Subject: Enquiry for pipe inspection crawlers, framework contract

Good morning,

I buy for a group of municipal sewer authorities. Our crews film drains to decide which ones to repair. We are preparing a tender for a six-wheel CCTV pipe inspection crawler, 200 a year.

Our pipes run from 300 to 2000 mm bore. Between 400 and 700 mm the camera must look along the pipe's axis. It must also look square at the wall all the way round, light the far wall of the largest pipe, and show the way when reversing. We need 25 m/min in pipes from 500 mm up and 15 m/min in smaller ones, dragging 100 N of cable up a 10% grade.

The crawler goes down the manhole on a rope. It may be 750 mm long and weigh 25 kg, and must hang safely at twice its weight. When it sticks, we haul it back by the cable with 1.5 kN. It gets driven into fallen bricks, so its nose must take 300 N.

Our reels stay. They give 48 V, 280 W continuous and one data pair through a keyed six-pin plug with an M26 x 1.5 ring. The pull comes separately, on a 7 mm DIN 5299 hook. Protection is IP68 at 5 m depth, and a leak must show at the operator's desk before it does damage.

Depot fitters must be able to change wheels and camera head without opening the body. Bids are scored on repair and downtime as well as price, so we expect a product in the upper middle of the market, not the cheapest.

We know you as a machine shop for small lots. Please plan for hand assembly by a few fitters, and no tooling beyond a simple mould or two.

Regards,
Purchasing, Joint Sewer Authorities

**Design reasoning**

**One body, two sets of wheels**

The bore range decides the wheels first. In a 300 mm pipe the crawler must be narrow and low. In a 700 mm pipe the camera must stand 350 mm above the pipe's bottom. One wheel size can't do both. Four 215 mm tyres on a 272 mm track are 336 mm wide and don't enter a 300 mm pipe. With 130 mm wheels alone, the raised camera reaches the axis only up to about 655 mm bore, and the body clears the ground by 15 mm.

So six 130 mm wheels stay on, and four 215 mm tyres go outside them on extenders for pipes from 500 mm up. The body then clears the ground by 58 mm, and the small wheels by 42. With the extenders off, the end caps turn over and clamp the small wheels. In the 300 mm pipe the closest points are the end axles' screw heads, about 11 mm from the wall.

**Driving six wheels from a narrow body**

The need: 100 N of cable, 22 N for the grade (22 kg x 9.81 x 0.1) and about 10 N of rolling drag, 132 N in all. Skid steering asks more. With a friction of 0.8 and the end axles 144 mm from the middle, turning takes 216 x 0.8 x 0.144 = 25 N m. Over the 272 mm track that is 92 N a side, or 9.8 N m at the large tyres. With half of the 132 N on top, the outer side needs 17 N m for as long as the turn lasts.

A motor in line with each side's middle axle would be simplest, but a 42 mm gearmotor of this power is 117 mm long and the body is 104 mm wide. Two such motors side by side need 84 mm, and the bay has 82. I therefore lay them lengthwise, one ahead of the middle axle and one behind it. Each turns its side's middle axle through a 2:1 bevel pair. Its 6.8 N m becomes 13 N m rated after losses, with 20 N m at the current limit. How long the motors bear a turn's 17 N m has to be worked out. On the large tyres both sides pull 2 x 13 / 0.1075 = 242 N.

Five spur gears a side, 72 mm in pitch diameter, fill the 288 mm wheelbase exactly and turn all three axles the same way. A chain would need a tensioner in a sealed body.

Each axle runs in a cartridge held by four screws. The seal sits at its outer end, so a worn one is changed from outside once the wheel is off. The bearings are 24 mm apart and the large wheel sits 66.5 mm beyond the outer one. A 1 kN blow gives 1000 x 90.5 / 24 = 3.8 kN there, the static limit of a 6202. That is over four times the crawler's whole weight on one wheel and keeps the body short across, but hauling can ask more.

**Raising the camera without tipping it**

A single swinging arm would pitch the head by the lift's 56 degrees, and the roll axis with it. A scissor under the neck would have to fold into the 19 mm between neck and deck. Parallel arms and links of 220 mm keep the head level, lie folded beside the neck's rear and raise it 166 mm, from 195 to 361 mm above the floor.

The head weighs about 2 kg, so it asks 20 N x 0.218 m = 4.4 N m, and the arms about 1 more. I rate the lift at 15 N m, with 22 at the current limit. A gearmotor straight on the shaft would be 74 mm long in a 56 mm housing, and would need a brake. Instead a 12 x 2 mm screw pushes a bronze nut and a 26.5 mm crank. Its lead angle of 3.3 degrees locks it. At 22 N m with the crank 28 degrees off the vertical, the screw carries 22 / (0.0265 x 0.88) = 940 N, or 2.7 MPa on the nut's flanks. At 15 N m and a friction of 0.12 it asks about 0.65 N m of a motor that gives 0.75.

**A head that turns without end**

To see the wall square on all round, the head rolls endlessly and tilts 100 degrees each way. Two identical 16 mm gearmotors of 0.35 N m drive it through 18 to 52 and 18 to 56 teeth, which leaves 0.9 N m at each joint. The head is nearly balanced, so most of that goes to seal friction, still to be measured. A crossed roller bearing takes the roll joint's tipping in 8 mm of length. Crews will knock the head, so a tolerance ring under each last gear slips at 1.5 N m. Index switches behind these clutches find the zero again.

A slip ring carries the wires through the roll joint. From body to neck runs a 5 mm drag-chain lead, 180 mm long, with an M8 plug at each end; it stands bends of 20 mm radius. Behind the neck it turns in a loop over the deck.

**Keeping sewage out**

Body and head are each filled with nitrogen at 0.6 bar, which is a little more than the 0.49 bar of 5 m of water. A pressure sensor in each reports a leak to the desk while gas is still going out. I size the body for 0.85 bar: on the 372 x 82 mm bay that is 2.6 kN, or 160 N on each of sixteen M3 deck screws. Rotating seals have two lips, and those of wheels, roll and tilt run on hardened 420 stainless. The wheel hubs add a greased labyrinth against grit.

**Making and assembling 200 a year**

Die casting the hull would need a tool that this volume doesn't pay for. A welded one would still need machining for bearings and seals. So the main bodies are milled from 6061, which asks for round pocket corners and open access for cutters. Shafts and wheel parts are turned, and sheet parts are laser-cut. The one mould forms the small tyres onto their hubs. Motors, bevel gears, bearings, seals, camera, large tyres and connectors are bought.

The fitters build the axle cartridges aside, then put in gears, gear shields, drive boards and motors from above, and the upper boards last. The lift drive is built into its housing from below. The housing is then screwed onto the deck, and its leads are plugged in with the deck held up. The head is built apart and joins on four pins and one plug.

**What holds, and what I still owe**

- Bore: fits from 300 mm. Whether four 5 W lamps light a 2000 mm pipe is to be tested.
- Camera on the axis: met, from about 340 mm on small wheels to 780 mm on large ones. At 300 mm it sits 24 mm high.
- View: endless roll and 100 degrees of tilt reach all round, but the guard's legs and, on the axis at 700 mm, the front tyres cross the view down. Which lift heights show the wall behind them has to be worked out. A rear camera in the lift housing shows the way back.
- Speed: met. 47 rpm gives 32 m/min on large wheels and 19 on small.
- Pull: the motors meet it. The tyres need a friction of 132 / 215 = 0.6, to be tested in wet pipe.
- Length: met, 672 mm with the cap on the socket; your cable plug may add up to 78 mm. Mass: met on an estimate of 22 kg, to be weighed.
- Rope: the bail's 10 mm bow sees at most 220 N x 59 mm = 13 N m, or 130 MPa. The rope saddle's weld softens the rod just there to about 210 MPa. A 7 mm rod would save about 0.2 kg, but it would see 385 MPa there and bend. Twice the weight is still to be tested by a proof load. Its lugs stand some 20 mm ahead of the mass centre, so on the rope alone the crawler hangs tail down; the cable levels it.
- Hauling: met at the tail. 1.5 kN at the tow pin levers 1500 x 23 / 7 / 2 = 2.5 kN onto each M5 of the tail fitting; an A2-70 one yields at 6.4. The flange sees 150 of 276 MPa, and the pin 250, which hard-drawn A1 stands. One large wheel stuck alone is a miss: 1500 x 90.5 / 24 = 5.7 kN on its 6202, and 1500 x 66.5 / 24 = 4.2 kN on the inner 6002, which bears 2.9, ask for larger bearings or a longer span.
- Nose: met at the guard only. 150 N a leg at 56 mm bends the 8 mm guard tube with at most about 180 MPa, of 304's 210. The guard lies below the camera and doesn't stop what hangs at its height. On the large wheels its underside is 112 mm up, so lower bricks meet the tyres or the body. At the camera's height a bow has to be added, or the head shown to take the push.
- Supply: met while driving. At rated load it is (216 W for the motors + 27 for lamps, cameras and modem) / 0.96 = 253 W, and the pull asked takes only 7 of the 13 N m. Both motors at 7 A make it 380 W, so the drivers need a common limit, still to be set. Data pair, hook and the plug's ring fit; its pin pattern and key I must ask you for.
- IP68 at 5 m: to be tested. Leak warning: both pressures reach the desk, but at 5 m the charge exceeds the water's pressure by only 0.6 - 0.49 = 0.11 bar. That is all it can lose before water comes in, or half of that in a drain 10 degrees colder; how soon a leak shows there is to be tested. Charge and alarm threshold must first be worked out for the coldest drain.
- Service: met. Wheels come off with screws from outside, and the head with a ring nut. That vents the head, which must then be flushed and charged again.
- Tooling: met, one mould. Price: not costed.

Two economies remain. There is no wheel brake, so gear and motor friction must hold 22 x 0.1075 / 2 = 1.2 N m a side on the 10% grade. That isn't shown; if they give less, the motors need brakes. There is no relief valve, so it must be filled through a regulator. This second one can't stay, since a failed or forgotten regulator could burst the body beside the fitter. Safe filling is missed: before release body and head must each get a throttle in the fill valve, and a relief valve that opens below 0.85 bar and passes all that the throttle lets in from a full bottle. Their sizes and the relief valves' places have to be worked out. The model doesn't have these throttles and relief valves yet.

design.py (build123d, millimetres) builds the pieces and their assembly, and ends with product, the parts list, where each made piece names the folder of its shop programs. Its other words: bodies: what moves as one, the first standing still; joins: how the copies of a body hold; joints: a tree, each at 0 in the pose drawn; stops: copies that meet at the end of a range; loops: pins that close a linkage; couples: gears, screws, belts and cables; rolls: how it runs on the floor; cables: drawn only; order: each copy with the way it comes from, and how far; show: about six seconds of the product at work; along: threaded on before the wire is fixed; in_place: wound, tied or threaded where it sits; yearly: how many are made in a year; spec: the ratings, loads, sizes and flows of such a product; drives: what moves each axis; tools: tool points with their payload. Part 1 of 5:

FILE: design.py
"""Six-wheel pipe inspection crawler: skid-steered chassis, parallelogram lift, roll and tilt camera head.

The head points to -x and the robot's left side is -y. Round pieces are built about z.
"""

import functools
import math

from build123d import *


# ---- Standard parts and fits
PITCH = {2: 0.4, 2.5: 0.45, 3: 0.5, 4: 0.7, 5: 0.8, 6: 1, 8: 1.25}
CLEAR = {2: 2.4, 2.5: 2.9, 3: 3.4, 4: 4.5, 5: 5.5, 6: 6.6, 8: 9}
CAP_HEAD = {2: 3.8, 2.5: 4.5, 3: 5.5, 4: 7, 5: 8.5, 8: 13}  # ISO 4762
SUNK_HEAD = 2.24  # ISO 10642, head over thread diameter
PRESS, BUSH_PRESS = 0.04, 0.03  # interference of a press fit, and of a small bronze bush
SEAT = 0.01  # interference of a bearing seat, k5 and N7
SLIP = 0.04  # play of a pilot, a journal or a bonded seat
LEAD_IN = 0.5
DOWEL = 0.02  # a dowel's reamer is this much under size
CORD, CORD_GROOVE, CORD_DEPTH = 1.5, 2.1, 1.15  # large seals, squeezed 23%
FINE_CORD, FINE_GROOVE, FINE_DEPTH = 1, 1.6, 0.78  # seals of the head, squeezed 22%
BOARD = 1.6
AXLE_BEARING, WHEEL_BEARING, IDLER_BEARING = (15, 32, 9), (15, 35, 11), (10, 26, 8)  # 6002, 6202, 6000: bore, outside, width
LIFT_BEARING, PINION_BEARING = (15, 24, 5), (17, 26, 5)  # 6802, 6803
ROLL_BEARING, TILT_BEARING = (20, 36, 8), (12, 18, 4)  # crossed rollers, which bear 42 N m of tipping; 6701
KEY, KEY_SEAT, KEYWAY_TO = 5, 3, 9.8  # DIN 6885 on a 15 mm shaft
SHAFT_FLAT = 0.5  # on the small gearmotors
LEAD_THREAD, LEAD_D = 12, 5  # the lift's lead has M8 plugs (IEC 61076-2-104), whose sockets have a shank of M12 x 1
LEAD_SHANK, LEAD_HOLE, LEAD_NUT = 9, 12.2, (14, 2)  # each socket is turned in its plain hole until its key suits the lead, and locked by a nut inside
PLUG_L, PLUG_ELBOW = 36, (17, 26)  # from the socket's seat to the straight plug's end; the angled plug's height and reach
HALL, MAGNET = (4, 4), (2, 2)  # index switches of the head: diameter, length

# ---- Chassis: origin in the middle of its underside
TYRE_D, AXLE_PITCH, TRACK = 215, 144, 272
AXLE_Z = TYRE_D / 2
CHASSIS_Z = 58
CHASSIS_L, CHASSIS_W, CHASSIS_H = 386, 104, 85
END, SIDE = CHASSIS_L / 2, CHASSIS_W / 2
CORNER, KEEL = 3, 8  # chamfers of the upright and of the lower edges
AXLE_H = AXLE_Z - CHASSIS_Z
BAY_L, BAY_W, BAY_R, FLOOR = 372, 82, 8.5, 7
PAD_W, PAD_H, PAD_ENDS = 48, 11, (66, 148)  # raised floor under brackets and boards; a loose gear stands on it 1 under its axle
LEDGE_X, LEDGE_H = 176, 73  # the upper boards rest here
DECK = 6
DECK_Z = CHASSIS_Z + CHASSIS_H + DECK
DECK_SCREWS = [(x, s * 47.5) for s in (-1, 1) for x in (-182, -145, -119, -59, 11, 81, 131, 182)]
DECK_DOWELS = [(s * 100, s * 47.5) for s in (-1, 1)]
DECK_RELIEF, BOARD_RELIEF = 3, (123, 48)  # over the gears, and apart from them over the control board
SOCKET_H, SOCKET_THREAD, SOCKET_L, SOCKET_CAP = 38, 20, 76, (52, 82)  # tether socket, M20 x 1.5, and its cap
VALVE_AT, VALVE_THREAD = (16, 17), 8  # fill valve in the rear wall, M8 x 1

# ---- Wheel drive: all inside the chassis
GEAR_M, GEAR_TEETH, GEAR_W, GEAR_PLAY = 1.5, 48, 10, 0.12
BEVEL_TEETH, PINION_TEETH, BEVEL_FACE = 36, 18, 9
MOTOR_Y = 3  # each motor lies this far to its own side, and 2.3 clear of the end axle
BRACKET_X, BRACKET_T, BRACKET_W, BRACKET_FOOT, BRACKET_SLEEVE, BRACKET_RIB = 48, 6, 45, (19, 8), 30, 24
BRACKET_SCREWS, BRACKET_DOWELS = [[(x, y) for y in (-18.8, 18.8)] for x in (15, 9)]  # from the middle of the motor's face
DRIVE_MOTOR = dict(d=42, gear=45, can=62, encoder=10, boss=22, boss_h=2, shaft=10, shaft_l=26, pcd=35, screws=4, m=4, deep=7, key=(3, 14))
BEVEL_BACK, PINION_BACK, PINION_SHOULDER, PINION_FRONT = 26, 38, 29, 20  # from the cones' apex
BUNDLE, BUNDLE_D, TIES_X, TIE = (21.5, 12.5), 7, (56, 88), (3.6, 1)  # the leads lie along each gearhead, this far inboard of its axis and above it, under two ties
RESISTOR, RESISTOR_X = (16, 21, 5), 167.5  # brake resistors, TO-247, cooled by the floor
DRIVE_BOARD_X, DRIVE_BOARD = 107, (102, 46)
DRIVE_BOARD_HOLES = [(x, y) for x in (-46, 46) for y in (-18, 18)]
UPPER_BOARD_X, UPPER_BOARD_Y, UPPER_BOARD, UPPER_SCREW_Y = 112.5, 4.5, (143, 42), 15
UPPER_BOARD_HOLES = [(x, y) for x in (-67.5, 67.5) for y in (-UPPER_SCREW_Y, UPPER_SCREW_Y)]
POWER_TAB = (26, 46, -30)  # carries the tether's socket: from, to, edge
MODEM, MODEM_SCREWS = (40, 40, 5), [(-23.5, 0), (23.5, 0)]
BRICK, BRICK_AT, BRICK_PAD = (58.4, 22.8, 9.4), (33.5, 8.5), (36, 22, 1.5)  # eighth brick, cooled through a pad that the deck squeezes to 1
BRICK_PINS = [(25.4, y, 1) for y in (-7.62, 0, 7.62)] + [(-25.4, 3.81 * k, 1.5 if abs(k) == 2 else 1) for k in (2, 1, 0, -1, -2)]  # DOSA pattern: x, y, diameter

# ---- Gear shields and bevel hood: they wall all teeth off from the leads
SHIELD_Y, SHIELD_T, SHIELD_BEND, SHIELD_GAP = 25.8, 1, 1, 0.3  # inner face, sheet, inside radius, and its gap to floor, deck and wall
SHIELD_L, SHIELD_H = 2 * LEDGE_X - 2, CHASSIS_H - PAD_H - SHIELD_GAP
SHIELD_FOOT, SHIELD_TAB = (9, 12), (30, BAY_W / 2 - SHIELD_GAP - SHIELD_Y)  # width, and reach from the inner face
SHIELD_SCREWS = [(s * DRIVE_BOARD_X + x, y - SHIELD_Y) for s in (-1, 1) for x, y in DRIVE_BOARD_HOLES if y > 0]
SHIELD_TABS_X = [k * AXLE_PITCH / 4 for k in (-3, -1, 1, 3)]  # over the meshes
SHIELD_ARCH, SHIELD_HOLE = 32, 17  # round the bevel wheel's hub and the end axles' tips
HOOD_T, HOOD_FLOOR, HOOD_R, HOOD_CHANNEL = 1.5, 16.5, 29, 16  # wall; underside and fenders, from the axle; clear width for the leads
HOOD_L, HOOD_W = 2 * (BRACKET_X - BRACKET_T - 0.5), 2 * (SHIELD_Y - 0.5)
HOOD_DUCT, HOOD_FINGER = (15, -25), (8, 6, 12.5, 26)  # the duct's inner side and lower end; a finger's place, width, length and height
HOOD_SCREW, HOOD_PAD = 10, 10  # from the motor's face; width of its seat on the bracket
HOOD_POST, POST_SCREW = (6, 2.4), (2.9, 8)  # posts under the upper boards' inner ends: diameter, pilot hole; their thread-forming screws

# ---- Plugs, in the coordinates of their boards
DRIVE_PLUGS = {"motor": (-32, 18.5), "encoder": (-17, 18.5), "signals": (4, 18.5), "supply": (28, 18.5), "resistor": (-30, -18.5)}
POWER_PLUGS = {"control": (-38, -17), "drives": (22, -11.5), "tether": (36.5, -21.5)}
SOLDERED_PAIR, PEG_PITCH = 4.8, 4.7  # of the two wires, and of the Micro-Fit socket's pegs
CONTROL_PLUGS = {"supply": (65.5, 0), "head": (8, 0.5), "lift": (52, 16.5), "rear camera": (37, 16.5), "modem": (22, 16.5), "right": (2, 16.5), "left": (-20, 16.5)}
HEAD_PLUGS = {"lead": (-13.5, -7.5), "roll": (-3.5, -15), "slip ring": (0, 0.5), "lamps": (-15, 4), "index": (14.5, 3)}  # all face the neck's cover
LED_PLUG = (-16, 0)

# ---- Axles and wheels: z runs outward from the chassis' side face
WALL = SIDE - BAY_W / 2
HOUSING_PILOT, HOUSING_FLANGE, HOUSING_FLANGE_T, HOUSING_NOSE, HOUSING_END = 40, 56, 6, 40, 30
HOUSING_PCD, HOUSING_SEAL_AT = 48, -5.5
BEARINGS_AT = (-WALL, 12)  # both reach their static rating with 1 kN on an off-road wheel
AXLE_SEAL, LABYRINTH = (20, 35, 6), 0.5  # the hub runs round the housing's nose with this gap, packed with grease against grit
AXLE_D, COLLAR_D = AXLE_BEARING[0], AXLE_SEAL[0]
GEAR_AT, BEVEL_AT = -23, -35  # their inner faces
END_KEY, DRIVE_KEY, KEY_IN = 10, 22, 1  # lengths, and how far inside those faces the keys begin
AXLE_HEX, HEX_TIP, HUB_CUP, HUB_AT, HUB_END = 14, 12.5, 26, 31, 40  # all wheel sets go on this hexagon with one M8 screw
BASE_D, BASE_IN, BASE_CROWN, BASE_RIBS = 130, 19, 25, 30
EXTENDER_SEAT, CAP_D, CAP_WEB = 56, 23, 4.5
WHEEL_AT = TRACK / 2 - SIDE
RIM_D, RIM_BORE, RIM_HALF, RIM_WEB = 94, 82, 25, 8
RIM_BOSS, RIM_PILOT, RIM_BOSS_H, RIM_PCD, RIM_EDGE = 46, 40, 17, 68, 0.4
RING_D, RING_THREAD, RING_T = 109, 88, 7  # M88 x 1
TREAD_PITCHES, TREAD_DEPTH = 24, 4.5

# ---- Lift: origin on the lift shaft
LIFT_X, LIFT_Z = 75, 178
ARM, ARM_ANGLE, LIFT_TRAVEL = 220, 8.5, 166
ARM_END = Vector(-ARM * math.cos(math.radians(ARM_ANGLE)), 0, ARM * math.sin(math.radians(ARM_ANGLE)))
LIFT_RANGE = math.degrees(math.asin((ARM_END.Z + LIFT_TRAVEL) / ARM)) - ARM_ANGLE
LINK_OFFSET = Vector(-41, 0, -19)  # from the arms' pivots to the links'
ARM_T, ARM_IN, ARM_TOP, ARM_HEX, ARM_NOSE, ARM_CORNER, ARM_BLEND, ARM_BEVEL = 8, 29.2, 42, 12, 7.5, 9, 5.2, 0.7
ARM_Y = ARM_IN + ARM_T / 2
ARM_HOLES = [(-25, 15.5, 24), (-61, 20.5, 24), (-92, 24.5, 17), (-121, 28, 15), (-134.5, 28.5, 3), (-148, 30, 13)]
LINK_HOLES = [(-14, 1.5, 11), (-40, 7, 11), (-66, 13, 12), (-93, 18, 12), (-120, 22, 13), (-147, 25, 14), (-67, 2.5, 3), (-157, 6, 3)]
PIVOT_D, BUSH_D, PIVOT_FACE, PIVOT_L, PIVOT_HEAD = 8, 10, 28, 10, (13, 5.5)  # headed pins in flanged bushes
HUB_D, HUB_T, HUB_BEVEL, HUB_SCREW = 34, 6, 0.8, (11, 6)
PLATE_T, PLATE_FRONT, PLATE_REAR, PLATE_NOTCH_X, PLATE_NOTCH_R = 2.5, -177, -9, -160, 24
PLATE_SCREWS = [(-163 + 36.5 * k, s * ARM_Y) for s in (-1, 1) for k in range(5)]
CASE_FOOT = DECK_Z - LIFT_Z
CASE_FRONT, CASE_STEP, CASE_REAR, CASE_NOSE, CASE_TOP, CASE_BEVEL = -120, -83, 68, -2, 22, 2.5
CASE_WALL, CASE_BAY_W, CASE_R = 6, 35, 6.5
CASE_BAY_L, CASE_BAY_X = CASE_REAR - CASE_FRONT - 2 * CASE_WALL, (CASE_FRONT + CASE_REAR) / 2
CASE_SCREWS = [(-108 + 41 * k, s * 21.3) for s in (-1, 1) for k in range(5)]
LEAD_WALL, LEAD_Z = -34, 9  # the lead's socket stands at the end of a trough in the roof
REAR_CAMERA_Z, REAR_CAMERA_THREAD = 6, 16  # M16 x 1
LIFT_BEARING_AT, LIFT_SEAL, LIFT_SPACER, THRUST_WASHER = 18, (15, 24, 5), (15.2, 18, 1), (15.2, 28, 1)
PIVOT_PILOT, PIVOT_WEB, PIVOT_SCREW = 1, 3, (5, 20)  # each pin stands in a recess, and its screw in a blind hole

# ---- Lift drive: a screw that locks itself pushes a nut, and the nut a crank on the lift shaft; all inside the housing
CRANK, CRANK_HUB, CRANK_EYE, CRANK_W, CRANK_GAP = 26.5, 25, 17, 34, 22.6  # 22 N m ask 940 N of the screw, which is 2.7 MPa on the nut's flanks
CRANK_LEAN = 28  # behind the vertical, with the lift folded
CRANK_PIN = Vector(0, 0, -CRANK).rotate(Axis.Y, -CRANK_LEAN)
LIFT_KEY, LIFT_STOP = 25, 58  # at that angle the crank's horns meet the housing
SCREW_D, SCREW_LEAD, SCREW_CORE, SCREW_Z = 12, 2, 9.4, -25
SCREW_NOSE, SCREW_THREAD, SCREW_COLLAR, SCREW_END, SCREW_BORE = -27, 23.5, (14, 26.5, 29), 60, 9
NUT, NUT_UNDER, NUT_SLOT = (20, 22, 19.5), 10.5, 3  # length, width, height; its sole under the screw; depth of its slots
SHOE_D, SHOE_FLATS, SHOE_STUB = 14, 10, 8
SCREW_BEARING, SCREW_BUSH = (8, 19, 7), (8, 10, 5)  # two thrust ball bearings of 3.9 kN, set without play by the lock nut
CARRIER_FRONT, CARRIER_BLOCK, CARRIER_TOP, CARRIER_FOOT, CARRIER_W, CARRIER_SUNK = -23.5, 23, -10, -40, 34.6, 3.5
CARRIER_WALL = SCREW_COLLAR[2] + SCREW_BEARING[2]
CARRIER_REAR = CARRIER_WALL + SCREW_BUSH[2]
LOCK_NUT_AT = CARRIER_REAR + SCREW_BEARING[2]
CARRIER_SCREWS, CARRIER_DOWELS = [(x, y) for x in (27, 37) for y in (-13.5, 13.5)], [(32, -13.5), (32, 13.5)]
MOUNT_FRONT, MOUNT_T, MOUNT_FOOT = -32, 8, -38.5
MOUNT_SCREWS = [(MOUNT_FRONT + MOUNT_T / 2, y) for y in (-14.6, 14.6)]
LIFT_MOTOR = dict(d=32, gear=27, can=40, encoder=7, boss=19, boss_h=2, shaft=6, shaft_l=13.5, pcd=26, screws=4, m=3, deep=5)

# ---- Neck: origin where the roll axis leaves its front face
NECK_X, HEAD_Z = -207, 195
NECK_L, NECK_W, NECK_H, NECK_BEVEL, NECK_COVER = 76, 52, 54, 3, 4
ARM_BOSS, LINK_BOSS, BOSS_BLEND = 15, 19, 1.5
ARM_PIVOT = Vector(LIFT_X - NECK_X, 0, LIFT_Z - HEAD_Z) + ARM_END
LINK_PIVOT = ARM_PIVOT + LINK_OFFSET
NECK_BAY, NECK_BAY_R, NECK_STEP = [(-21, -21), (21, -21), (21, 2), (16, 18), (-16, 18), (-21, 2)], 6.5, 29
NECK_COVER_SCREWS = [(y, z) for y in (-22, 22) for z in (-23, 23)]
NECK_VALVE, COVER_SPIGOT = (13, 11), 2  # the head is charged with nitrogen through its own valve
NECK_SOCKET, LEAD_BEND = (-4, 7), 23  # the lead's socket stands high beside the valve, so that the folded lead turns over the deck with this radius
ROLL_BEARING_AT, CARRIER_PCD, SEAL_PLATE, NECK_BORE = 5.5, 42.5, (50, 3), 30
ROLL_SEAL, TILT_SEAL, SEAL_PLATE_RING_AT = (24, 32, 5), (12, 16, 3), 3.5
SEAL_PLATE_GAP = 0.25  # its flange stays clear of the neck, so that the screws clamp the bearing
ROLL_BEARING_END = ROLL_BEARING_AT + ROLL_BEARING[2]
SPINDLE_NUT, NECK_WAIST = (26, 6), 26.6  # M20 x 1, and the neck's bore round it
HEAD_M, HEAD_PINION, ROLL_TEETH, HEAD_GEAR_PLAY = 0.5, 18, 52, 0.05
ROLL_GEAR_AT, HEAD_GEAR_W, HEAD_GEAR_GAP = 22.5, 3.9, 0.3
PINION_BUSH, BUSH_SEAT, PINION_JOURNAL = (4.7, 6.5, 2), 1.8, 1.9  # each head pinion runs between two bushes: bore, outside, length; depth of their seats
PINION_ROOM, PINION_BOSS = 13, 8.5  # in the neck, and on the motor plate
ROLL_CLUTCH, TILT_CLUTCH = (16, 18, 3.5), (8.5, 10, 3.5)  # tolerance rings under the big gears: shaft, bore, width
ROLL_MOTOR_AT = Vector(HEAD_M * (ROLL_TEETH + HEAD_PINION) / 2, 0).rotate(Axis.Z, -45)
HEAD_MOTOR = dict(d=16, gear=23, can=16, encoder=3, boss=6, boss_h=1, shaft=3, shaft_l=11.5, pcd=13, screws=2, m=2, deep=3.5)
MOTOR_PLATE, POSTS = 4, [(-12.5, 13), (12.5, 13), (-15, -15)]  # three posts hold the roll drive in the neck and carry the head board
POST, BOARD_NOTCH = (20, 8), (8, 4)  # length and stud; the leads of lamps, slip ring and index pass the board's top edge
PLATE_BACK, PLATE_RECESS, PLATE_PILOT = NECK_STEP + MOTOR_PLATE, (24, 2), 0.05  # the pilot's gap all round
SLIP_RING, SLIP_RING_AT, SLIP_RING_STUB, SLIP_RING_SLEEVE = (12.5, 18), 5, (6, 13), (9, 4)  # its case sits in the spindle, and a soft sleeve holds its stub still
ROLL_INDEX, INDEX_RING, INDEX_RING_AT = (0, 9.5), (23, 3.8), ROLL_GEAR_AT + HEAD_GEAR_W + HEAD_GEAR_GAP  # the ring's magnet passes 0.6 from the switch's end face
GAS_FLUTE, GAS_PORT = (8, 3.5, 22), (2, 21)  # the gas passes the slip ring in a flute: cutter, offset, end; its cross hole: diameter, place
GAS_HOLE, GAS_HOLE_AT = 4, (-12.5, 0)  # through the motor plate
INSERT_D, INSERT_L, INSERT_PINS = 14, 8, 3.5  # the twelve-way plug and socket inside the coupling
PORT_X, PORT_SIZE, PORT_T, PORT_PLUG = 21.5, (31, 36), 2, 17
PORT_SCREWS = [(x, y) for x in (-11, 11) for y in (-13.5, 13.5)]
LAMP_RING_X, LAMP_PLATE, LAMP_ARCH, LAMP_CUP, LAMP_CROWN, LAMP_EDGE = 38, 10, 17, 23, 39, 0.8
LAMPS, LAMP_LOBE, LAMP_THREAD, LAMP_D, LAMP_DEPTH = [(43, 21), (53, -6)], 14.5, 24, 20, 14  # M24 x 1
LAMP_BEZEL, LAMP_BEZEL_T, LAMP_GLASS = 27, 3, (21, 2)
LAMP_SCREWS, LAMP_SCREW_SEAT = [(8.5, -15.5), (8.5, 15.5)], 35
LAMP_WIRE, LAMP_CHANNEL, LAMP_PORT = (14.5, 32.5, 28), 3.2, 6.5  # the leads' depth in the ring, their height and half span in its arch, their channel, and their hole in the neck
LAMP_LAND = 10  # carries the channel from the upper lamp to the lower one's cup
COLLAR_OD, COLLAR_FROM, COLLAR_TO, COLLAR_THREAD = 50, -21, -3.3, 42  # M42 x 1.5
SPINDLE_FLANGE, SPINDLE_FACE, SPINDLE_BACK, SPINDLE_PILOT, SPINDLE_PIN = 38, -10, -6, 22, 15
SPINDLE_NOSE, SPINDLE_TAIL, SPINDLE_FLAT = SPINDLE_FACE - 6, (14, INDEX_RING_AT + INDEX_RING[1]), 1

# ---- Camera head: origin where the roll and tilt axes cross
TILT_X = -306
FORK_FACE, FORK_BACK, FORK_HALF, FORK_H = 45, 73, 28.5, 35
FORK_SHOULDER, FORK_END = 77, NECK_X + SPINDLE_FACE - TILT_X
FORK_BAY, PLUG_FACE = (19, 30), NECK_X + SPINDLE_NOSE - 0.5 - TILT_X
CHEEK_T, CHEEK_R, CHEEK_WAIST = 7.5, 27, 25
CHEEK_SCREWS = [(x, z) for x in (48.5, 66) for z in (-30.5, 30.5)]
CHEEK_DOWELS = [(54, -22.5), (60, 22.5)]
COVER_T, COVER_R, COVER_BACK, COVER_SEAT = 8, 26, 72, 1.5
COVER_SCREWS = [(x, z) for x in (-7, 30, 65) for z in (-21, 21)]
COVER_RIDGE, COVER_SLOPE = [(-27, 22), (-2, 11), (44, 11), (73, 25)], 22  # edge of the flat, and the fall of its facets
GEAR_BAY_R, GEAR_BAY_BACK, GEAR_BAY_DEPTH = 15.3, 68, HEAD_GEAR_W + 2 * HEAD_GEAR_GAP
TILT_TEETH, TILT_IDLER, TILT_SLANT = 56, 40, -5
TILT_STEPS = [HEAD_M * teeth / 2 for teeth in (TILT_TEETH + TILT_IDLER, TILT_TEETH + 3 * TILT_IDLER, TILT_TEETH + 4 * TILT_IDLER + HEAD_PINION)]
*IDLERS_AT, TILT_MOTOR_AT = [Vector(step, 0).rotate(Axis.Z, TILT_SLANT) for step in TILT_STEPS]
TRUNNION_SHANK, TRUNNION_BORE, TILT_IDLER_BORE = 10, 6, 3.05
TILT_INDEX, TILT_INDEX_WALL = (14, 7), 1.2  # in the right cheek, facing a magnet in the barrel
TILT_RANGE = 100
BARREL_FRONT, BARREL_STEP, BARREL_REAR, BARREL_W, BARREL_H = -37, -6, 26, 56, 60
BARREL_ROUND, BARREL_BEVEL, BARREL_SCREW_AT = 10, 3.5, -2
SEALING_SCREW, SEALING_HEAD = (2.5, 5), (6, 1.8)  # the barrel's screw shuts the purge outlet with an O-ring under its head
DESICCANT = (20, 30, 4)  # under the camera
BARREL_BAY, BARREL_BAY_R, BARREL_FLOOR = (40, 42), 6.5, 21
BEZEL_T, WINDOW, LED_GLASS = 5, (28, 3), (10, 3)
WINDOW_OPENING, LED_OPENING, OPENING_BEVEL = 23.4, 5.8, 1.6
BEZEL_PILOT, GLASS_GROOVE = 1, 0.7  # the glasses go in from behind, onto O-rings; their backs lie flush with the pilot
RETAINER_T, RETAINER_LED, RETAINER_SUNK = 2, 7, 0.3  # the plate that clamps them, its holes for the LEDs, and how far its screws lie under the LED board
RETAINER_SCREWS = [(-16.3, 0), (16.3, 0), *[(y, z) for y in (-5.5, 5.5) for z in (-17.3, 17.3)]]
BEZEL_SCREWS = [(y, z) for y in (-25, 25) for z in (-8, 8)]
LEDS = [(y, z) for y in (-13.5, 13.5) for z in (-14.5, 14.5)]
CAMERA, CAMERA_SCREWS, CAMERA_SPACER = (28, 30, 44), [(0, -17.8), (0, 17.8)], (2.2, 4, 3)
LED_BOARD_BACK = BEZEL_PILOT + RETAINER_T + BOARD
CAMERA_AT = LED_BOARD_BACK + CAMERA_SPACER[2]

# ---- Guard, bail and tail
GUARD_D, GUARD_WALL, GUARD_TIP, GUARD_Z, GUARD_END, GUARD_FLAT = 8, 2, -393, 116, -181, 16
GUARD_Y, GUARD_WIDE = SIDE + GUARD_D / 2, math.pi * (GUARD_D - GUARD_WALL) / 2 + GUARD_WALL
GUARD_FOOT, GUARD_SCREWS = (-12, 6, -38, 20), [(-4, -30), (-4, 12)]  # a plate welded to each end: front, back, bottom and top from that end; its M5 screws slip at 350 N on the tip
BAIL_D, BAIL_Y, BAIL_X, BAIL_Z, BAIL_REACH, BAIL_HEEL, BAIL_FLAT = 10, 59, -38, 152, 303, 14, 32  # each eye floats on its sleeve, 0.5 from lug and screw head
BAIL_DROOP, BAIL_RANGE = 2.5, 148.9  # it lies on two pins, and folds forward until it meets the lamp ring
BAIL_SLEEVE, BAIL_EYE, SADDLE_RISE, SADDLE_WAIST = (6, 6), (19, 24), 5.5, (16, 10)
REST_PIN, REST_IN, REST_AT = (5, 16), 6, 203
BAIL_REST = Vector(BAIL_X, 0, BAIL_Z) + Vector(REST_AT, 0, -(BAIL_D + REST_PIN[0]) / 2).rotate(Axis.Y, BAIL_DROOP)
LUG_T, LUG_SCREWS = 4, [(-13, -19), (9, -19)]
TAIL_W, TAIL_BEVEL, TAIL_FLANGE, TAIL_UNDER, TAIL_SCREWS = 38, 1.5, 6, -21, [(-12, -30), (12, -30)]
TAIL_OUTLINE = [(0, -37), (TAIL_FLANGE, -37), (TAIL_FLANGE, TAIL_UNDER), (24, TAIL_UNDER), (38, -6), (29, 14), (0, -1)]
TAIL_NOTCH = (11, 22, -8)  # length, width, floor
TAIL_PIN, TOW_PIN, TAIL_CHANNEL = (19, -14), (6, 35), (7, 14, -2)  # the channel leaves 9 round the pin for a DIN 5299 hook of 7: start, width, roof

X, Y, Z = Vector(1, 0, 0), Vector(0, 1, 0), Vector(0, 0, 1)


# ---- Features
def section(*points):
    """Half section of a round piece through (diameter, z) points; a third number chamfers that corner."""
    corners, outline = [Vector(p[0] / 2, 0, p[1]) for p in points], []
    for k, p in enumerate(points):
        here, neighbours = corners[k], (corners[k - 1], corners[(k + 1) % len(points)])
        outline += [here + (n - here).normalized() * p[2] for n in neighbours] if len(p) > 2 else [here]
    return Face(Wire.make_polygon(outline))


def groove(d, root, at, width=CORD_GROOVE):
    """Section points of a groove in a shaft, centred at z = at."""
    return (d, at - width / 2), (root, at - width / 2), (root, at + width / 2), (d, at + width / 2)


def clip_groove(d, root, face, way, width=1.1):
    """A DIN 471 groove that leaves 0.1 of play behind a face."""
    return groove(d, root, face + way * (0.1 + width / 2), width)


def on(normal, *points):
    """Places for holes that enter a face with that outward normal."""
    return Locations(*[Plane(p, z_dir=normal) for p in points])


def stepped_hole(*steps, point=False):
    """A hole of (diameter, depth) steps, ending flat or in a drill's point."""
    outline, top = [(0, 0)], 0
    for d, depth in steps:
        outline += [(d, -top), (d, -depth)]
        top = depth
    add(Solid.revolve(section(*outline, (0, -top - 0.3 * steps[-1][0] * point)), 360, Axis.Z), mode=Mode.SUBTRACT)


def lead_in(d, size=LEAD_IN):
    """The chamfer at the mouth of a bore."""
    add(Solid.revolve(section((0, 0), (d + 2 * size, 0), (d - 1, -size - 0.5), (0, -size - 0.5)), 360, Axis.Z), mode=Mode.SUBTRACT)


def tapped_hole(m, engaged):
    """A blind thread that runs 1.6 pitches past the screw's tip."""
    stepped_hole((m, engaged + 1.6 * PITCH[m]), (m - PITCH[m], engaged + 3.3 * PITCH[m]), point=True)


def dowel_hole(d, depth):
    stepped_hole((d - DOWEL, depth), (d - 0.2, depth + 1), point=True)


def screw_seat(m, sunk, depth):
    """Counterbore and clearance hole for a cap screw."""
    stepped_hole((CAP_HEAD[m] + 0.5, sunk), (CLEAR[m], depth))


def sunk_seat(m, depth, under=0):
    """Countersink and clearance hole for a countersunk screw, whose head lies so far under the face."""
    mouth = SUNK_HEAD * m + 2 * under
    add(Solid.revolve(section((0, 0), (mouth, 0), (CLEAR[m], (CLEAR[m] - mouth) / 2), (CLEAR[m], -depth), (0, -depth)), 360, Axis.Z), mode=Mode.SUBTRACT)


def rounded_outline(points, radius):
    with BuildSketch() as outline:
        Polygon(*points, align=None)
        fillet(outline.vertices(), radius)
    return outline.face()


def rounded_box(length, width, radius, at=(0, 0)):
    return rounded_outline([(at[0] + a * length / 2, at[1] + b * width / 2) for a, b in ((-1, -1), (1, -1), (1, 1), (-1, 1))], radius)


def cut_corners(length, width, corner):
    with BuildSketch() as outline:
        Rectangle(length, width)
        chamfer(outline.vertices(), corner)
    return outline.face()


def seal_groove(opening, gap, width):
    """The groove of a cord that runs round an opening at that gap."""
    return Face(opening.outer_wire().offset_2d(gap + width / 2), [opening.outer_wire().offset_2d(gap - width / 2)])


def hexagon(flats, turn=0):
    return Face(Wire.make_polygon([Vector(flats / math.sqrt(3), 0).rotate(Axis.Z, turn + 60 * k) for k in range(6)]))


def flank(module, teeth, play, top, count=6):
    """(radius, half angle of the tooth) up an involute flank of 20 degrees, to top modules over the pitch circle."""
    pitch, pressure = module * teeth / 2, math.radians(20)
    base, root = pitch * math.cos(pressure), pitch - 1.25 * module
    involute = lambda r: math.tan(math.acos(base / r)) - math.acos(base / r)
    half = (math.pi * module / 2 - play / 2) / (2 * pitch) + involute(pitch)
    start = max(base, root)
    radii = [start + (pitch + top * module - start) * (k / (count - 1)) ** 1.4 for k in range(count)]
    return [(root, half)] * (root < base) + [(r, half - involute(r)) for r in radii]


def gear_outline(module, teeth, play):
    """Involute teeth, one of them centred on +x."""
    points, edges = flank(module, teeth, play, 1), []
    polar = lambda r, a: Vector(r * math.cos(a), r * math.sin(a))
    for k in range(teeth):
        at, step = 2 * math.pi * k / teeth, 2 * math.pi / teeth
        up, down = [polar(r, at - a) for r, a in points], [polar(r, at + a) for r, a in points[::-1]]
        edges += [Edge.make_spline(up), Edge.make_three_point_arc(up[-1], polar(points[-1][0], at), down[0]), Edge.make_spline(down)]
        edges.append(Edge.make_three_point_arc(down[-1], polar(points[0][0], at + step / 2), polar(points[0][0], at + step - points[0][1])))
    return Face(Wire(edges))


def keyway(z0, z1, width=KEY, to=KEYWAY_TO):
    """Broached along the bore, toward +x."""
    with Locations((0, 0, z0)):
        Box(to, width, z1 - z0, align=(Align.MIN, Align.CENTER, Align.MIN), mode=Mode.SUBTRACT)


def key_seat(middle, length):
    """Milled into a 15 mm shaft, toward +x, for a square-ended key of that length."""
    plane = Plane((AXLE_D / 2 - KEY_SEAT, 0, middle), x_dir=Z, z_dir=X)
    with BuildSketch(plane) as seat:
        SlotCenterToCenter(length, KEY)
    extrude(seat.sketch, KEY_SEAT + 1, mode=Mode.SUBTRACT)


def hex_end(flats, z0, z1, turn=0):
    """Mills a shaft's end down to a hexagon."""
    extrude(Plane.XY.offset(z0) * Face(Wire.make_circle(flats), [hexagon(flats, turn).outer_wire()]), z1 - z0, dir=Z, mode=Mode.SUBTRACT)


# ---- Standard parts
def make_cap_screw(m, length):
    with BuildPart() as screw:
        revolve(section((0, -length), (m, -length, 0.12 * m), (m, 0), (CAP_HEAD[m], 0), (CAP_HEAD[m], m, 0.08 * m), (0, m)), Axis.Z)
        extrude(Plane.XY.offset(m) * hexagon(0.78 * m), 0.55 * m, dir=-Z, mode=Mode.SUBTRACT)
    return screw.part


def make_button_screw(m, length):
    with BuildPart() as screw:
        revolve(section((0, -length), (m, -length, 0.12 * m), (m, 0), (1.9 * m, 0), (1.9 * m, 0.08 * m), (1.6 * m, 0.3 * m), (0.8 * m, 0.55 * m), (0, 0.55 * m)), Axis.Z)
        extrude(Plane.XY.offset(0.55 * m) * hexagon(0.62 * m), 0.35 * m, dir=-Z, mode=Mode.SUBTRACT)
    return screw.part


def make_sunk_screw(m, length):
    with BuildPart() as screw:
        revolve(section((0, -length), (m, -length, 0.1 * m), (m, (m - SUNK_HEAD * m) / 2), (SUNK_HEAD * m, 0), (0, 0)), Axis.Z)
        extrude(hexagon(0.62 * m), 0.4 * m, dir=-Z, mode=Mode.SUBTRACT)
    return screw.part


def make_tapping_screw():
    """Pan head, for plastics."""
    d, length = POST_SCREW
    with BuildPart() as screw:
        revolve(section((0, -length), (0.2 * d, -length), (d, 0.8 * d - length), (d, 0), (1.9 * d, 0), (1.9 * d, 0.83 * d, 0.33 * d), (0, 0.83 * d)), Axis.Z)
        extrude(Plane.XY.offset(0.83 * d) * hexagon(0.7 * d), 0.45 * d, dir=-Z, mode=Mode.SUBTRACT)
    return screw.part


def make_sealing_screw():
    """Its head seats on z = 0, round the groove of its O-ring."""
    (m, length), (head, height) = SEALING_SCREW, SEALING_HEAD
    gland = m + 2.6 * FINE_CORD
    with BuildPart() as screw:
        revolve(section((0, -length), (m, -length, 0.12 * m), (m, FINE_DEPTH), (gland, FINE_DEPTH), (gland, 0), (head, 0), (head, height, 0.6), (0, height)), Axis.Z)
        extrude(Plane.XY.offset(height) * hexagon(0.6 * m), 0.5 * height, dir=-Z, mode=Mode.SUBTRACT)
    return screw.part


def make_lock_nut():
    """ISO 7040, M8."""
    with BuildPart() as nut:
        extrude(hexagon(13), 6.8, dir=Z)
        revolve(section((0, 0), (12.2, 0), (12.2, 9.2, 0.9), (0, 9.2)), Axis.Z)
        Hole(4)
    return nut.part


def make_flanged_bush():
    """8 x 10 x 7.5; the flange seats on z = 0."""
    with BuildPart() as bush:
        revolve(section((PIVOT_D + 0.04, -6.5), (BUSH_D, -6.5, 0.4), (BUSH_D, 0), (15, 0), (15, 1), (PIVOT_D + 0.04, 1)), Axis.Z)
    return bush.part


def make_ring(bore, outside, height):
    with BuildPart() as ring:
        revolve(section((bore, 0), (outside, 0), (outside, height), (bore, height)), Axis.Z)
    return ring.part


def make_dowel(d, length):
    with BuildPart() as dowel:
        revolve(section((0, 0), (d, 0, d / 10), (d, length, d / 10), (0, length)), Axis.Z)
    return dowel.part


def make_key(length):
    """DIN 6885 B with chamfered ends, lying along x on z = 0."""
    with BuildPart() as key:
        with BuildSketch():
            add(cut_corners(length, KEY, 0.4))
        extrude(amount=KEY)
        chamfer(key.edges().group_by(Axis.Z)[-1], 0.25)
    return key.part


def make_inner_ring(bearing):
    bore, outside, width = bearing
    return make_ring(bore, bore + 0.32 * (outside - bore), width)


def make_outer_ring(bearing):
    """With its balls and shields."""
    bore, outside, width = bearing
    inside = bore + 0.32 * (outside - bore) + 0.6
    with BuildPart() as ring:
        revolve(section((inside, 0), (outside, 0, 0.3), (outside, width, 0.3), (inside, width)), Axis.Z)
    return ring.part


def make_circlip(root, thickness, lug):
    """DIN 471, sprung into its groove."""
    with BuildPart() as clip:
        with BuildSketch():
            with Locations((0, 0.12 * lug)):
                Circle(root / 2 + lug / 2)
            Rectangle(2.8 * lug, root / 2 + lug, align=(Align.CENTER, Align.MAX))
            Circle(root / 2 + lug, mode=Mode.INTERSECT)
            Circle(root / 2, mode=Mode.SUBTRACT)
            Rectangle(0.9 * lug, root, align=(Align.CENTER, Align.MAX), mode=Mode.SUBTRACT)
            with PolarLocations(root / 2 + 0.55 * lug, 2, -90 - math.degrees(0.95 * lug / (root / 2 + 0.55 * lug)), 2 * math.degrees(0.95 * lug / (root / 2 + 0.55 * lug)), endpoint=True):
                Circle(0.2 * lug, mode=Mode.SUBTRACT)
        extrude(amount=thickness)
    return clip.part


def make_o_ring(bore, cord=CORD):
    with BuildPart() as ring:
        Torus((bore + cord) / 2, cord / 2)
    return ring.part


def make_cord(opening, gap, cord):
    """An O-ring laid into the groove round an opening; its middle plane is z = 0."""
    path = opening.outer_wire().offset_2d(gap)
    with BuildPart() as loop:
        with BuildSketch(Plane(path @ 0, z_dir=path % 0)):
            Circle(cord / 2)
        sweep(path=path)
    return loop.part


def make_lip_seal(seal):
    """Two sprung lips: one keeps the water out, the other the gas in."""
    d, outside, w = seal
    h = outside - d
    half = [(outside, 0, 0.4), (d + 0.72 * h, 0), (d + 0.72 * h, 0.38 * w), (d + 0.45 * h, 0.38 * w), (d + 0.45 * h, 0.05 * w), (d + 0.2 * h, 0.05 * w), (d, 0.2 * w)]
    with BuildPart() as ring:
        revolve(section(*half, (d + 0.2 * h, w / 2), *[(a, w - z, *c) for a, z, *c in half[::-1]]), Axis.Z)
    return ring.part


def make_tolerance_ring(size):
    return make_ring(size[0] - 0.02, size[1] + 0.02, size[2])


def make_thrust_bearing():
    """Housing washer and balls; the shaft washer lies above them."""
    bore, outside, height = SCREW_BEARING
    return make_ring(bore + 0.2, outside, height - 2.1)


def make_thrust_ring():
    bore, outside, _ = SCREW_BEARING
    return make_ring(bore, outside - 0.2, 2)


def make_lead_socket():
    """Eight ways, with an O-ring under its hexagon; its shank points to -z, and its pigtail's plug passes hole and nut endwise."""
    with BuildPart() as socket:
        revolve(section((0, -LEAD_SHANK), (LEAD_THREAD, -LEAD_SHANK, 0.5), (LEAD_THREAD, 0), (8, 0), (8, 11, 0.4), (0, 11)), Axis.Z)
        extrude(hexagon(16), 4, dir=Z)
    return socket.part


def make_socket_nut():
    with BuildPart() as nut:
        extrude(hexagon(LEAD_NUT[0]), LEAD_NUT[1], dir=Z)
        Hole(LEAD_THREAD / 2)
    return nut.part


def plug_nut():
    """The coupling nut of an M8 plug, as it sits on its socket."""
    return (0, 11), (8, 11), (8, 5), (11, 5, 0.4), (11, 12, 0.4), (10, 12)


def make_straight_plug():
    with BuildPart() as plug:
        revolve(section(*plug_nut(), (10, PLUG_L - 9), (LEAD_D + 1.5, PLUG_L), (0, PLUG_L)), Axis.Z)
    return plug.part


def make_angled_plug():
    """Its lead leaves toward -y."""
    height, reach = PLUG_ELBOW
    with BuildPart() as plug:
        revolve(section(*plug_nut(), (10, height + 5, 1.5), (0, height + 5)), Axis.Z)
        with Locations(Plane((0, 0, height), z_dir=-Y)):
            Cone(4.5, LEAD_D / 2 + 0.75, reach, align=(Align.CENTER, Align.CENTER, Align.MIN))
    return plug.part


def make_cable_tie():
    """Drawn tight round a gearhead on z and the leads beside it."""
    width, thick = TIE
    with BuildPart() as tie:
        with BuildSketch():
            for grow, mode in ((thick, Mode.ADD), (0, Mode.SUBTRACT)):
                r, small, centre = DRIVE_MOTOR["d"] / 2 + grow, BUNDLE_D / 2 + grow, Vector(BUNDLE)
                turn = math.degrees(math.acos((r - small) / centre.length))
                a, b = [centre.normalized().rotate(Axis.Z, s * turn) for s in (1, -1)]
                with BuildLine():
                    ThreePointArc(a * r, -centre.normalized() * r, b * r)
                    Line(b * r, centre + b * small)
                    ThreePointArc(centre + b * small, centre + centre.normalized() * small, centre + a * small)
                    Line(centre + a * small, a * r)
                make_face(mode=mode)
        extrude(amount=width / 2, both=True)
    return tie.part


def motor_holes(motor):
    """Where the face screws of a gearmotor stand."""
    return [Vector(motor["pcd"] / 2, 0).rotate(Axis.Z, 180 / motor["screws"] + 360 * k / motor["screws"]) for k in range(motor["screws"])]


def make_motor_case(motor):
    """Planetary gearhead, motor and encoder; the face lies on z = 0."""
    d, gear = motor["d"], motor["gear"]
    can = gear + motor["can"]
    end, bore = can + motor["encoder"], motor["shaft"] + 0.2
    with BuildPart() as case:
        revolve(section((0, -end), (0.85 * d, -end, 0.5), (0.85 * d, -can), (d - 0.6, -can, 0.6), (d - 0.6, -gear), (d, -gear), (d, 0, 0.4), (motor["boss"], 0), (motor["boss"], motor["boss_h"]),
                        (0.8 * motor["boss"], motor["boss_h"]), (0.8 * motor["boss"], motor["boss_h"] - 0.5), (bore, motor["boss_h"] - 0.5), (bore, -d / 4), (0, -d / 4)), Axis.Z)
        with Locations(*motor_holes(motor)):
            stepped_hole((motor["m"], motor["deep"]))
    return case.part


def make_motor_shaft(motor):
    """With its key or its flat toward +x."""
    d, length = motor["shaft"], motor["shaft_l"]
    with BuildPart() as shaft:
        revolve(section((0, 0.1 - motor["d"] / 4), (d, 0.1 - motor["d"] / 4), (d, length, 0.3), (0, length)), Axis.Z)
        if "key" in motor:
            size, key = motor["key"]
            with Locations((d / 2 - 0.1 * size, 0, length - 1.5 - key / 2)):
                Box(size, size, key)
        else:
            with Locations((d / 2 - SHAFT_FLAT, 0, motor["boss_h"] + 2)):
                Box(d, d, length, align=(Align.MIN, Align.CENTER, Align.MIN), mode=Mode.SUBTRACT)
    return shaft.part


def make_board(size, holes):
    with BuildPart() as board:
        extrude(rounded_box(*size, 2), BOARD, dir=Z)
        with Locations(*holes):
            Hole(1.6)
    return board.part


# ---- Chassis
def chassis_bay():
    return rounded_box(BAY_L, BAY_W, BAY_R)


def lift_bay():
    return rounded_box(CASE_BAY_L, CASE_BAY_W, CASE_R, (CASE_BAY_X, 0))


def lift_land():
    """The part of the lift housing's foot that lies inside its seal: the bay and the screws."""
    return rounded_box(CASE_BAY_L + 2, 46.4, 5, (CASE_BAY_X, 0))


def make_chassis():
    lane, trough = (BAY_W + PAD_W) / 4, (BAY_W - PAD_W) / 2
    with BuildPart() as chassis:
        extrude(cut_corners(CHASSIS_L, CHASSIS_W, CORNER), CHASSIS_H, dir=Z)
        with BuildSketch(Plane.YZ):
            with Locations((-SIDE, 0), (SIDE, 0)):
                RegularPolygon(KEEL, 4)
        extrude(amount=END, both=True, mode=Mode.SUBTRACT)
        with BuildSketch(Plane.XZ):
            with Locations((-END, 0), (END, 0)):
                RegularPolygon(KEEL, 4)
        extrude(amount=SIDE, both=True, mode=Mode.SUBTRACT)
        extrude(Plane.XY.offset(LEDGE_H) * chassis_bay(), CHASSIS_H, dir=Z, mode=Mode.SUBTRACT)
        with BuildSketch(Plane.XY.offset(PAD_H)):
            Rectangle(2 * LEDGE_X, BAY_W - 2 * BAY_R)
            with Locations((0, lane), (0, -lane)):
                SlotOverall(BAY_L, trough)  # room for the gears
        extrude(amount=CHASSIS_H, mode=Mode.SUBTRACT)
        with BuildSketch(Plane.XY.offset(FLOOR)):
            with Locations((sum(PAD_ENDS) / 2, 0), (-sum(PAD_ENDS) / 2, 0)):
                RectangleRounded(PAD_ENDS[1] - PAD_ENDS[0], BAY_W - 2 * BAY_R, BAY_R)  # room under the drive boards
        extrude(amount=CHASSIS_H, mode=Mode.SUBTRACT)
        extrude(Plane.XY.offset(CHASSIS_H) * seal_groove(chassis_bay(), 2, CORD_GROOVE), CORD_DEPTH, dir=-Z, mode=Mode.SUBTRACT)
        with on(Z, *[(x, y, CHASSIS_H) for x, y in DECK_SCREWS]):
            tapped_hole(3, 7)
        with on(Z, *[(x, y, CHASSIS_H) for x, y in DECK_DOWELS]):
            dowel_hole(2.5, 5)
        with on(Z, *[(x, y, PAD_H) for x, y in MODEM_SCREWS]):
            tapped_hole(3, 6)
        with on(Z, (-RESISTOR_X, 0, PAD_H), (RESISTOR_X, 0, PAD_H)):
            tapped_hole(3, 10 - RESISTOR[2])
        for s in (-1, 1):
            with on(Z, *[(s * (BRACKET_X - x), s * MOTOR_Y + y, PAD_H) for x, y in BRACKET_SCREWS]):
                tapped_hole(4, 6)
            with on(Z, *[(s * (BRACKET_X - x), s * MOTOR_Y + y, PAD_H) for x, y in BRACKET_DOWELS]):
                dowel_hole(4, 6)
            with on(Z, *[(s * DRIVE_BOARD_X + x, y, PAD_H) for x, y in DRIVE_BOARD_HOLES]):
                tapped_hole(3, 8 - BOARD - SHIELD_T)
            with on(Z, *[(s * (UPPER_BOARD_X + x), s * UPPER_BOARD_Y + y, LEDGE_H) for x, y in UPPER_BOARD_HOLES if x > 0]):
                tapped_hole(3, 6 - BOARD)
            with on(s * Y, *[(k * AXLE_PITCH, s * SIDE, AXLE_H) for k in (-1, 0, 1)]):
                stepped_hole((HOUSING_PILOT, WALL + 1))
                lead_in(HOUSING_PILOT, 0.8)
                with PolarLocations(HOUSING_PCD / 2, 4, 45):
                    tapped_hole(4, 12 - HOUSING_FLANGE_T)
            with on(s * Y, *[(k * AXLE_PITCH / 2, s * SIDE, AXLE_H) for k in (-1, 1)]):
                stepped_hole((12, WALL + 1))  # idler pins
            with on(s * Y, *[(GUARD_END + x, s * SIDE, GUARD_Z + z - CHASSIS_Z) for x, z in GUARD_SCREWS]):
                tapped_hole(5, 12 - 2 * GUARD_WALL)
            with on(s * Y, BAIL_REST + Vector(0, s * SIDE, -CHASSIS_Z)):
                dowel_hole(REST_PIN[0], REST_IN)
            with on(s * Y, *[(BAIL_X + x, s * SIDE, BAIL_Z + z - CHASSIS_Z) for x, z in LUG_SCREWS]):
                tapped_hole(4, 10 - LUG_T)
        with on(X, (END, 0, SOCKET_H)):
            stepped_hole((SOCKET_THREAD, END - LEDGE_X + 1))
        with on(X, *[(END, y, CHASSIS_H + DECK + z) for y, z in TAIL_SCREWS]):
            tapped_hole(5, 16 - TAIL_FLANGE)
        with on(X, (END, *VALVE_AT)):
            stepped_hole((VALVE_THREAD, END - LEDGE_X + 1))
    return chassis.part


def make_deck():
    with BuildPart() as deck:
        extrude(cut_corners(CHASSIS_L, CHASSIS_W, CORNER), DECK, dir=Z)
        chamfer(deck.edges().group_by(Axis.Z)[-1], 1)
        with BuildSketch():
            with Locations((0, -34.5), (0, 34.5)):
                SlotOverall(BAY_L - 4, 13)  # over the gears
            with Locations((-UPPER_BOARD_X - 2, 0)):
                RectangleRounded(*BOARD_RELIEF, CASE_R)
        extrude(amount=DECK_RELIEF, mode=Mode.SUBTRACT)
        extrude(Pos(LIFT_X, 0) * lift_bay(), DECK, dir=Z, mode=Mode.SUBTRACT)
        with on(Z, *[(x, y, DECK) for x, y in DECK_SCREWS]):
            screw_seat(3, 3, DECK)
        with on(-Z, *[(LIFT_X + x, y) for x, y in CASE_SCREWS]):
            sunk_seat(3, DECK)
        with on(-Z, *DECK_DOWELS):
            stepped_hole((2.6, 3.8), point=True)
    return deck.part

def make_motor_bracket():
    """The motor's face lies on x = 0 and its axis on the x axis; foot, rib and sleeve point to +x.

    The pinion stands on the sleeve's bearing and the gearhead's, whose seats are bored in one pass; the gearhead's share is 290 N at the rated torque.
    The rib leads the tooth force straight down into the foot, and two dowels set the shaft angle.
    """
    foot, top, front = PAD_H - AXLE_H, HOOD_FLOOR, BRACKET_X - PINION_SHOULDER
    reach, thick = BRACKET_FOOT
    with BuildPart() as bracket:
        with BuildSketch(Plane.XZ):
            Polygon((0, foot), (reach, foot), (reach, foot + thick), (BRACKET_T, foot + thick), (BRACKET_T, top), (0, top), align=None)
        extrude(amount=BRACKET_W / 2, both=True)
        with BuildSketch(Plane.YZ) as rib:
            with Locations((0, foot)):
                Rectangle(BRACKET_W, thick, align=(Align.CENTER, Align.MIN))
                Rectangle(BRACKET_RIB, -foot, align=(Align.CENTER, Align.MIN))
            fillet(rib.vertices().group_by(Axis.Y)[1].sort_by(Axis.X)[1:3], 3.2)
            Circle(BRACKET_SLEEVE / 2)
            Polygon((-11, 10), (11, 10), (HOOD_PAD / 2, top), (-HOOD_PAD / 2, top), align=None)
        extrude(amount=front)
        with on(X, (front, 0, 0)):
            stepped_hole((PINION_BEARING[1] - SEAT, PINION_BEARING[2]), (23.5, PINION_BEARING[2] + 1), (DRIVE_MOTOR["boss"] + 0.02, front))
            lead_in(PINION_BEARING[1], 0.3)
        with on(-X, (0, 0, 0)):
            lead_in(DRIVE_MOTOR["boss"] + 0.02, 0.3)
        extrude(Plane.YZ * rounded_box(30, 30, 5.2, (BUNDLE[0] - BUNDLE_D / 2 + 15, BUNDLE[1] - 5 + 15)), BRACKET_T, dir=X, mode=Mode.SUBTRACT)  # way for the leads
        with on(X, *[(front, p.X, p.Y) for p in motor_holes(DRIVE_MOTOR)]):
            stepped_hole((CAP_HEAD[4] + 0.2, front - BRACKET_T), (CLEAR[4], front))
        with on(-Z, *[(x, y, foot) for x, y in BRACKET_SCREWS]):
            stepped_hole((CLEAR[4], thick))
        with on(-Z, *[(x, y, foot) for x, y in BRACKET_DOWELS]):
            stepped_hole((4 + DOWEL, thick))
        with on(Z, (HOOD_SCREW, 0, top)):
            stepped_hole((3, top))  # M3
    return bracket.part


def shield_wall():
    """What stays upright of a gear shield, with the floor at y = 0; it is cut back for the bends of its feet and tabs, with a relief on each side."""
    bend = SHIELD_BEND + SHIELD_T
    with BuildSketch() as wall:
        with Locations((0, SHIELD_GAP)):
            RectangleRounded(SHIELD_L, SHIELD_H - SHIELD_GAP, 2, align=(Align.CENTER, Align.MIN))
        SlotCenterPoint((0, 0), (0, AXLE_H - PAD_H), SHIELD_ARCH, mode=Mode.SUBTRACT)
        with Locations((-AXLE_PITCH, AXLE_H - PAD_H), (AXLE_PITCH, AXLE_H - PAD_H)):
            Circle(SHIELD_HOLE / 2, mode=Mode.SUBTRACT)
        for places, width in (([(x, 0) for x, _ in SHIELD_SCREWS], SHIELD_FOOT[0]), ([(x, SHIELD_H) for x in SHIELD_TABS_X], SHIELD_TAB[0])):
            with Locations(*places):
                Rectangle(width, 2 * bend, mode=Mode.SUBTRACT)
                with GridLocations(width + SHIELD_T, 0, 2, 1):
                    SlotOverall(2 * (bend + SHIELD_T), SHIELD_T, rotation=90, mode=Mode.SUBTRACT)
    return wall.face()


def shield_flange(reach):
    """Section of a bend and its flange, from the outer corner: the wall stands along +y, and the flange runs along +x."""
    bend = SHIELD_BEND + SHIELD_T
    with BuildSketch() as flange:
        with BuildLine():
            RadiusArc((0, bend), (bend, 0), -bend)
            Polyline((bend, 0), (reach, 0), (reach, SHIELD_T), (bend, SHIELD_T))
            RadiusArc((bend, SHIELD_T), (SHIELD_T, bend), SHIELD_BEND)
            Line((SHIELD_T, bend), (0, bend))
        make_face()
    return flange.face()


def make_gear_shield():
    """Its inner face is y = 0 and the floor z = 0. Its feet lie under the drive boards' screws; its tabs reach to the side wall, so that it can't be pushed onto the gears."""
    with BuildPart() as shield:
        extrude(Plane.XZ * shield_wall(), SHIELD_T, dir=Y)
        for x, _ in SHIELD_SCREWS:
            extrude(Plane((x, SHIELD_T, 0), x_dir=-Y, z_dir=-X) * shield_flange(SHIELD_FOOT[1] + SHIELD_T), SHIELD_FOOT[0] / 2, both=True)
        for x in SHIELD_TABS_X:
            extrude(Plane((x, 0, SHIELD_H), x_dir=Y, z_dir=-X) * shield_flange(SHIELD_TAB[1]), SHIELD_TAB[0] / 2, both=True)
        with on(-Z, *SHIELD_SCREWS):
            stepped_hole((CLEAR[3], SHIELD_T))
    return shield.part


def hood_screws():
    return [(s * (BRACKET_X - HOOD_SCREW), s * MOTOR_Y) for s in (-1, 1)]


def make_bevel_hood():
    """The middle axles lie on the y axis. The leads cross in the channel between its fenders, under two fingers; a duct at each end takes the modem's lead to the floor.

    Its posts carry the upper boards' inner ends, and give lengthwise, so that no drive force goes through a board.
    """
    posts = [(s * (UPPER_BOARD_X + x), s * UPPER_BOARD_Y + y) for s in (-1, 1) for x, y in UPPER_BOARD_HOLES if x < 0]
    outside, deck, (duct, duct_end), (finger_x, width, length, height) = HOOD_R + HOOD_T, HOOD_FLOOR + HOOD_T, HOOD_DUCT, HOOD_FINGER
    with BuildPart() as hood:
        with BuildSketch(Plane.XY.offset(HOOD_FLOOR)):
            RectangleRounded(HOOD_L, HOOD_W, 2)
            with Locations(*[(x / 2, y) for x, y in posts]):
                Rectangle(abs(posts[0][0]), HOOD_POST[0])
        extrude(amount=HOOD_T)
        with Locations(*[(x, y, HOOD_FLOOR) for x, y in posts]):
            Cylinder(HOOD_POST[0] / 2, LEDGE_H - AXLE_H - HOOD_FLOOR, align=(Align.CENTER, Align.CENTER, Align.MIN))
            Hole(HOOD_POST[1] / 2)
        for s in (-1, 1):
            wall = Plane((0, s * HOOD_CHANNEL / 2, 0), x_dir=-s * X, z_dir=s * Y)
            for plane, radius, mode in ((wall, outside, Mode.ADD), (wall.offset(HOOD_T), HOOD_R, Mode.SUBTRACT)):
                with BuildSketch(plane):
                    Circle(radius)
                    with Locations((0, HOOD_FLOOR)):
                        Rectangle(HOOD_L, radius, align=(Align.CENTER, Align.MIN), mode=Mode.INTERSECT)
                extrude(amount=(HOOD_W - HOOD_CHANNEL) / 2, mode=mode)
            with BuildSketch(wall):
                with Locations((finger_x, height)):
                    Rectangle(width, HOOD_T, align=(Align.CENTER, Align.MIN))
            extrude(amount=-length)
            for grow, mode in ((HOOD_T, Mode.ADD), (0, Mode.SUBTRACT)):
                with BuildSketch(Plane.XY.offset(duct_end)):
                    with Locations((-s * HOOD_L / 2, s * HOOD_W / 2)):
                        RectangleRounded(HOOD_L - 2 * (outside - grow), HOOD_W - 2 * (duct - grow), 1 + grow)
                    Rectangle(HOOD_L, HOOD_W, mode=Mode.INTERSECT)
                extrude(amount=deck - duct_end, mode=mode)
        with on(Z, *[(x, y, deck) for x, y in hood_screws()]):
            stepped_hole((CLEAR[3] + 0.2, HOOD_T))
    return hood.part
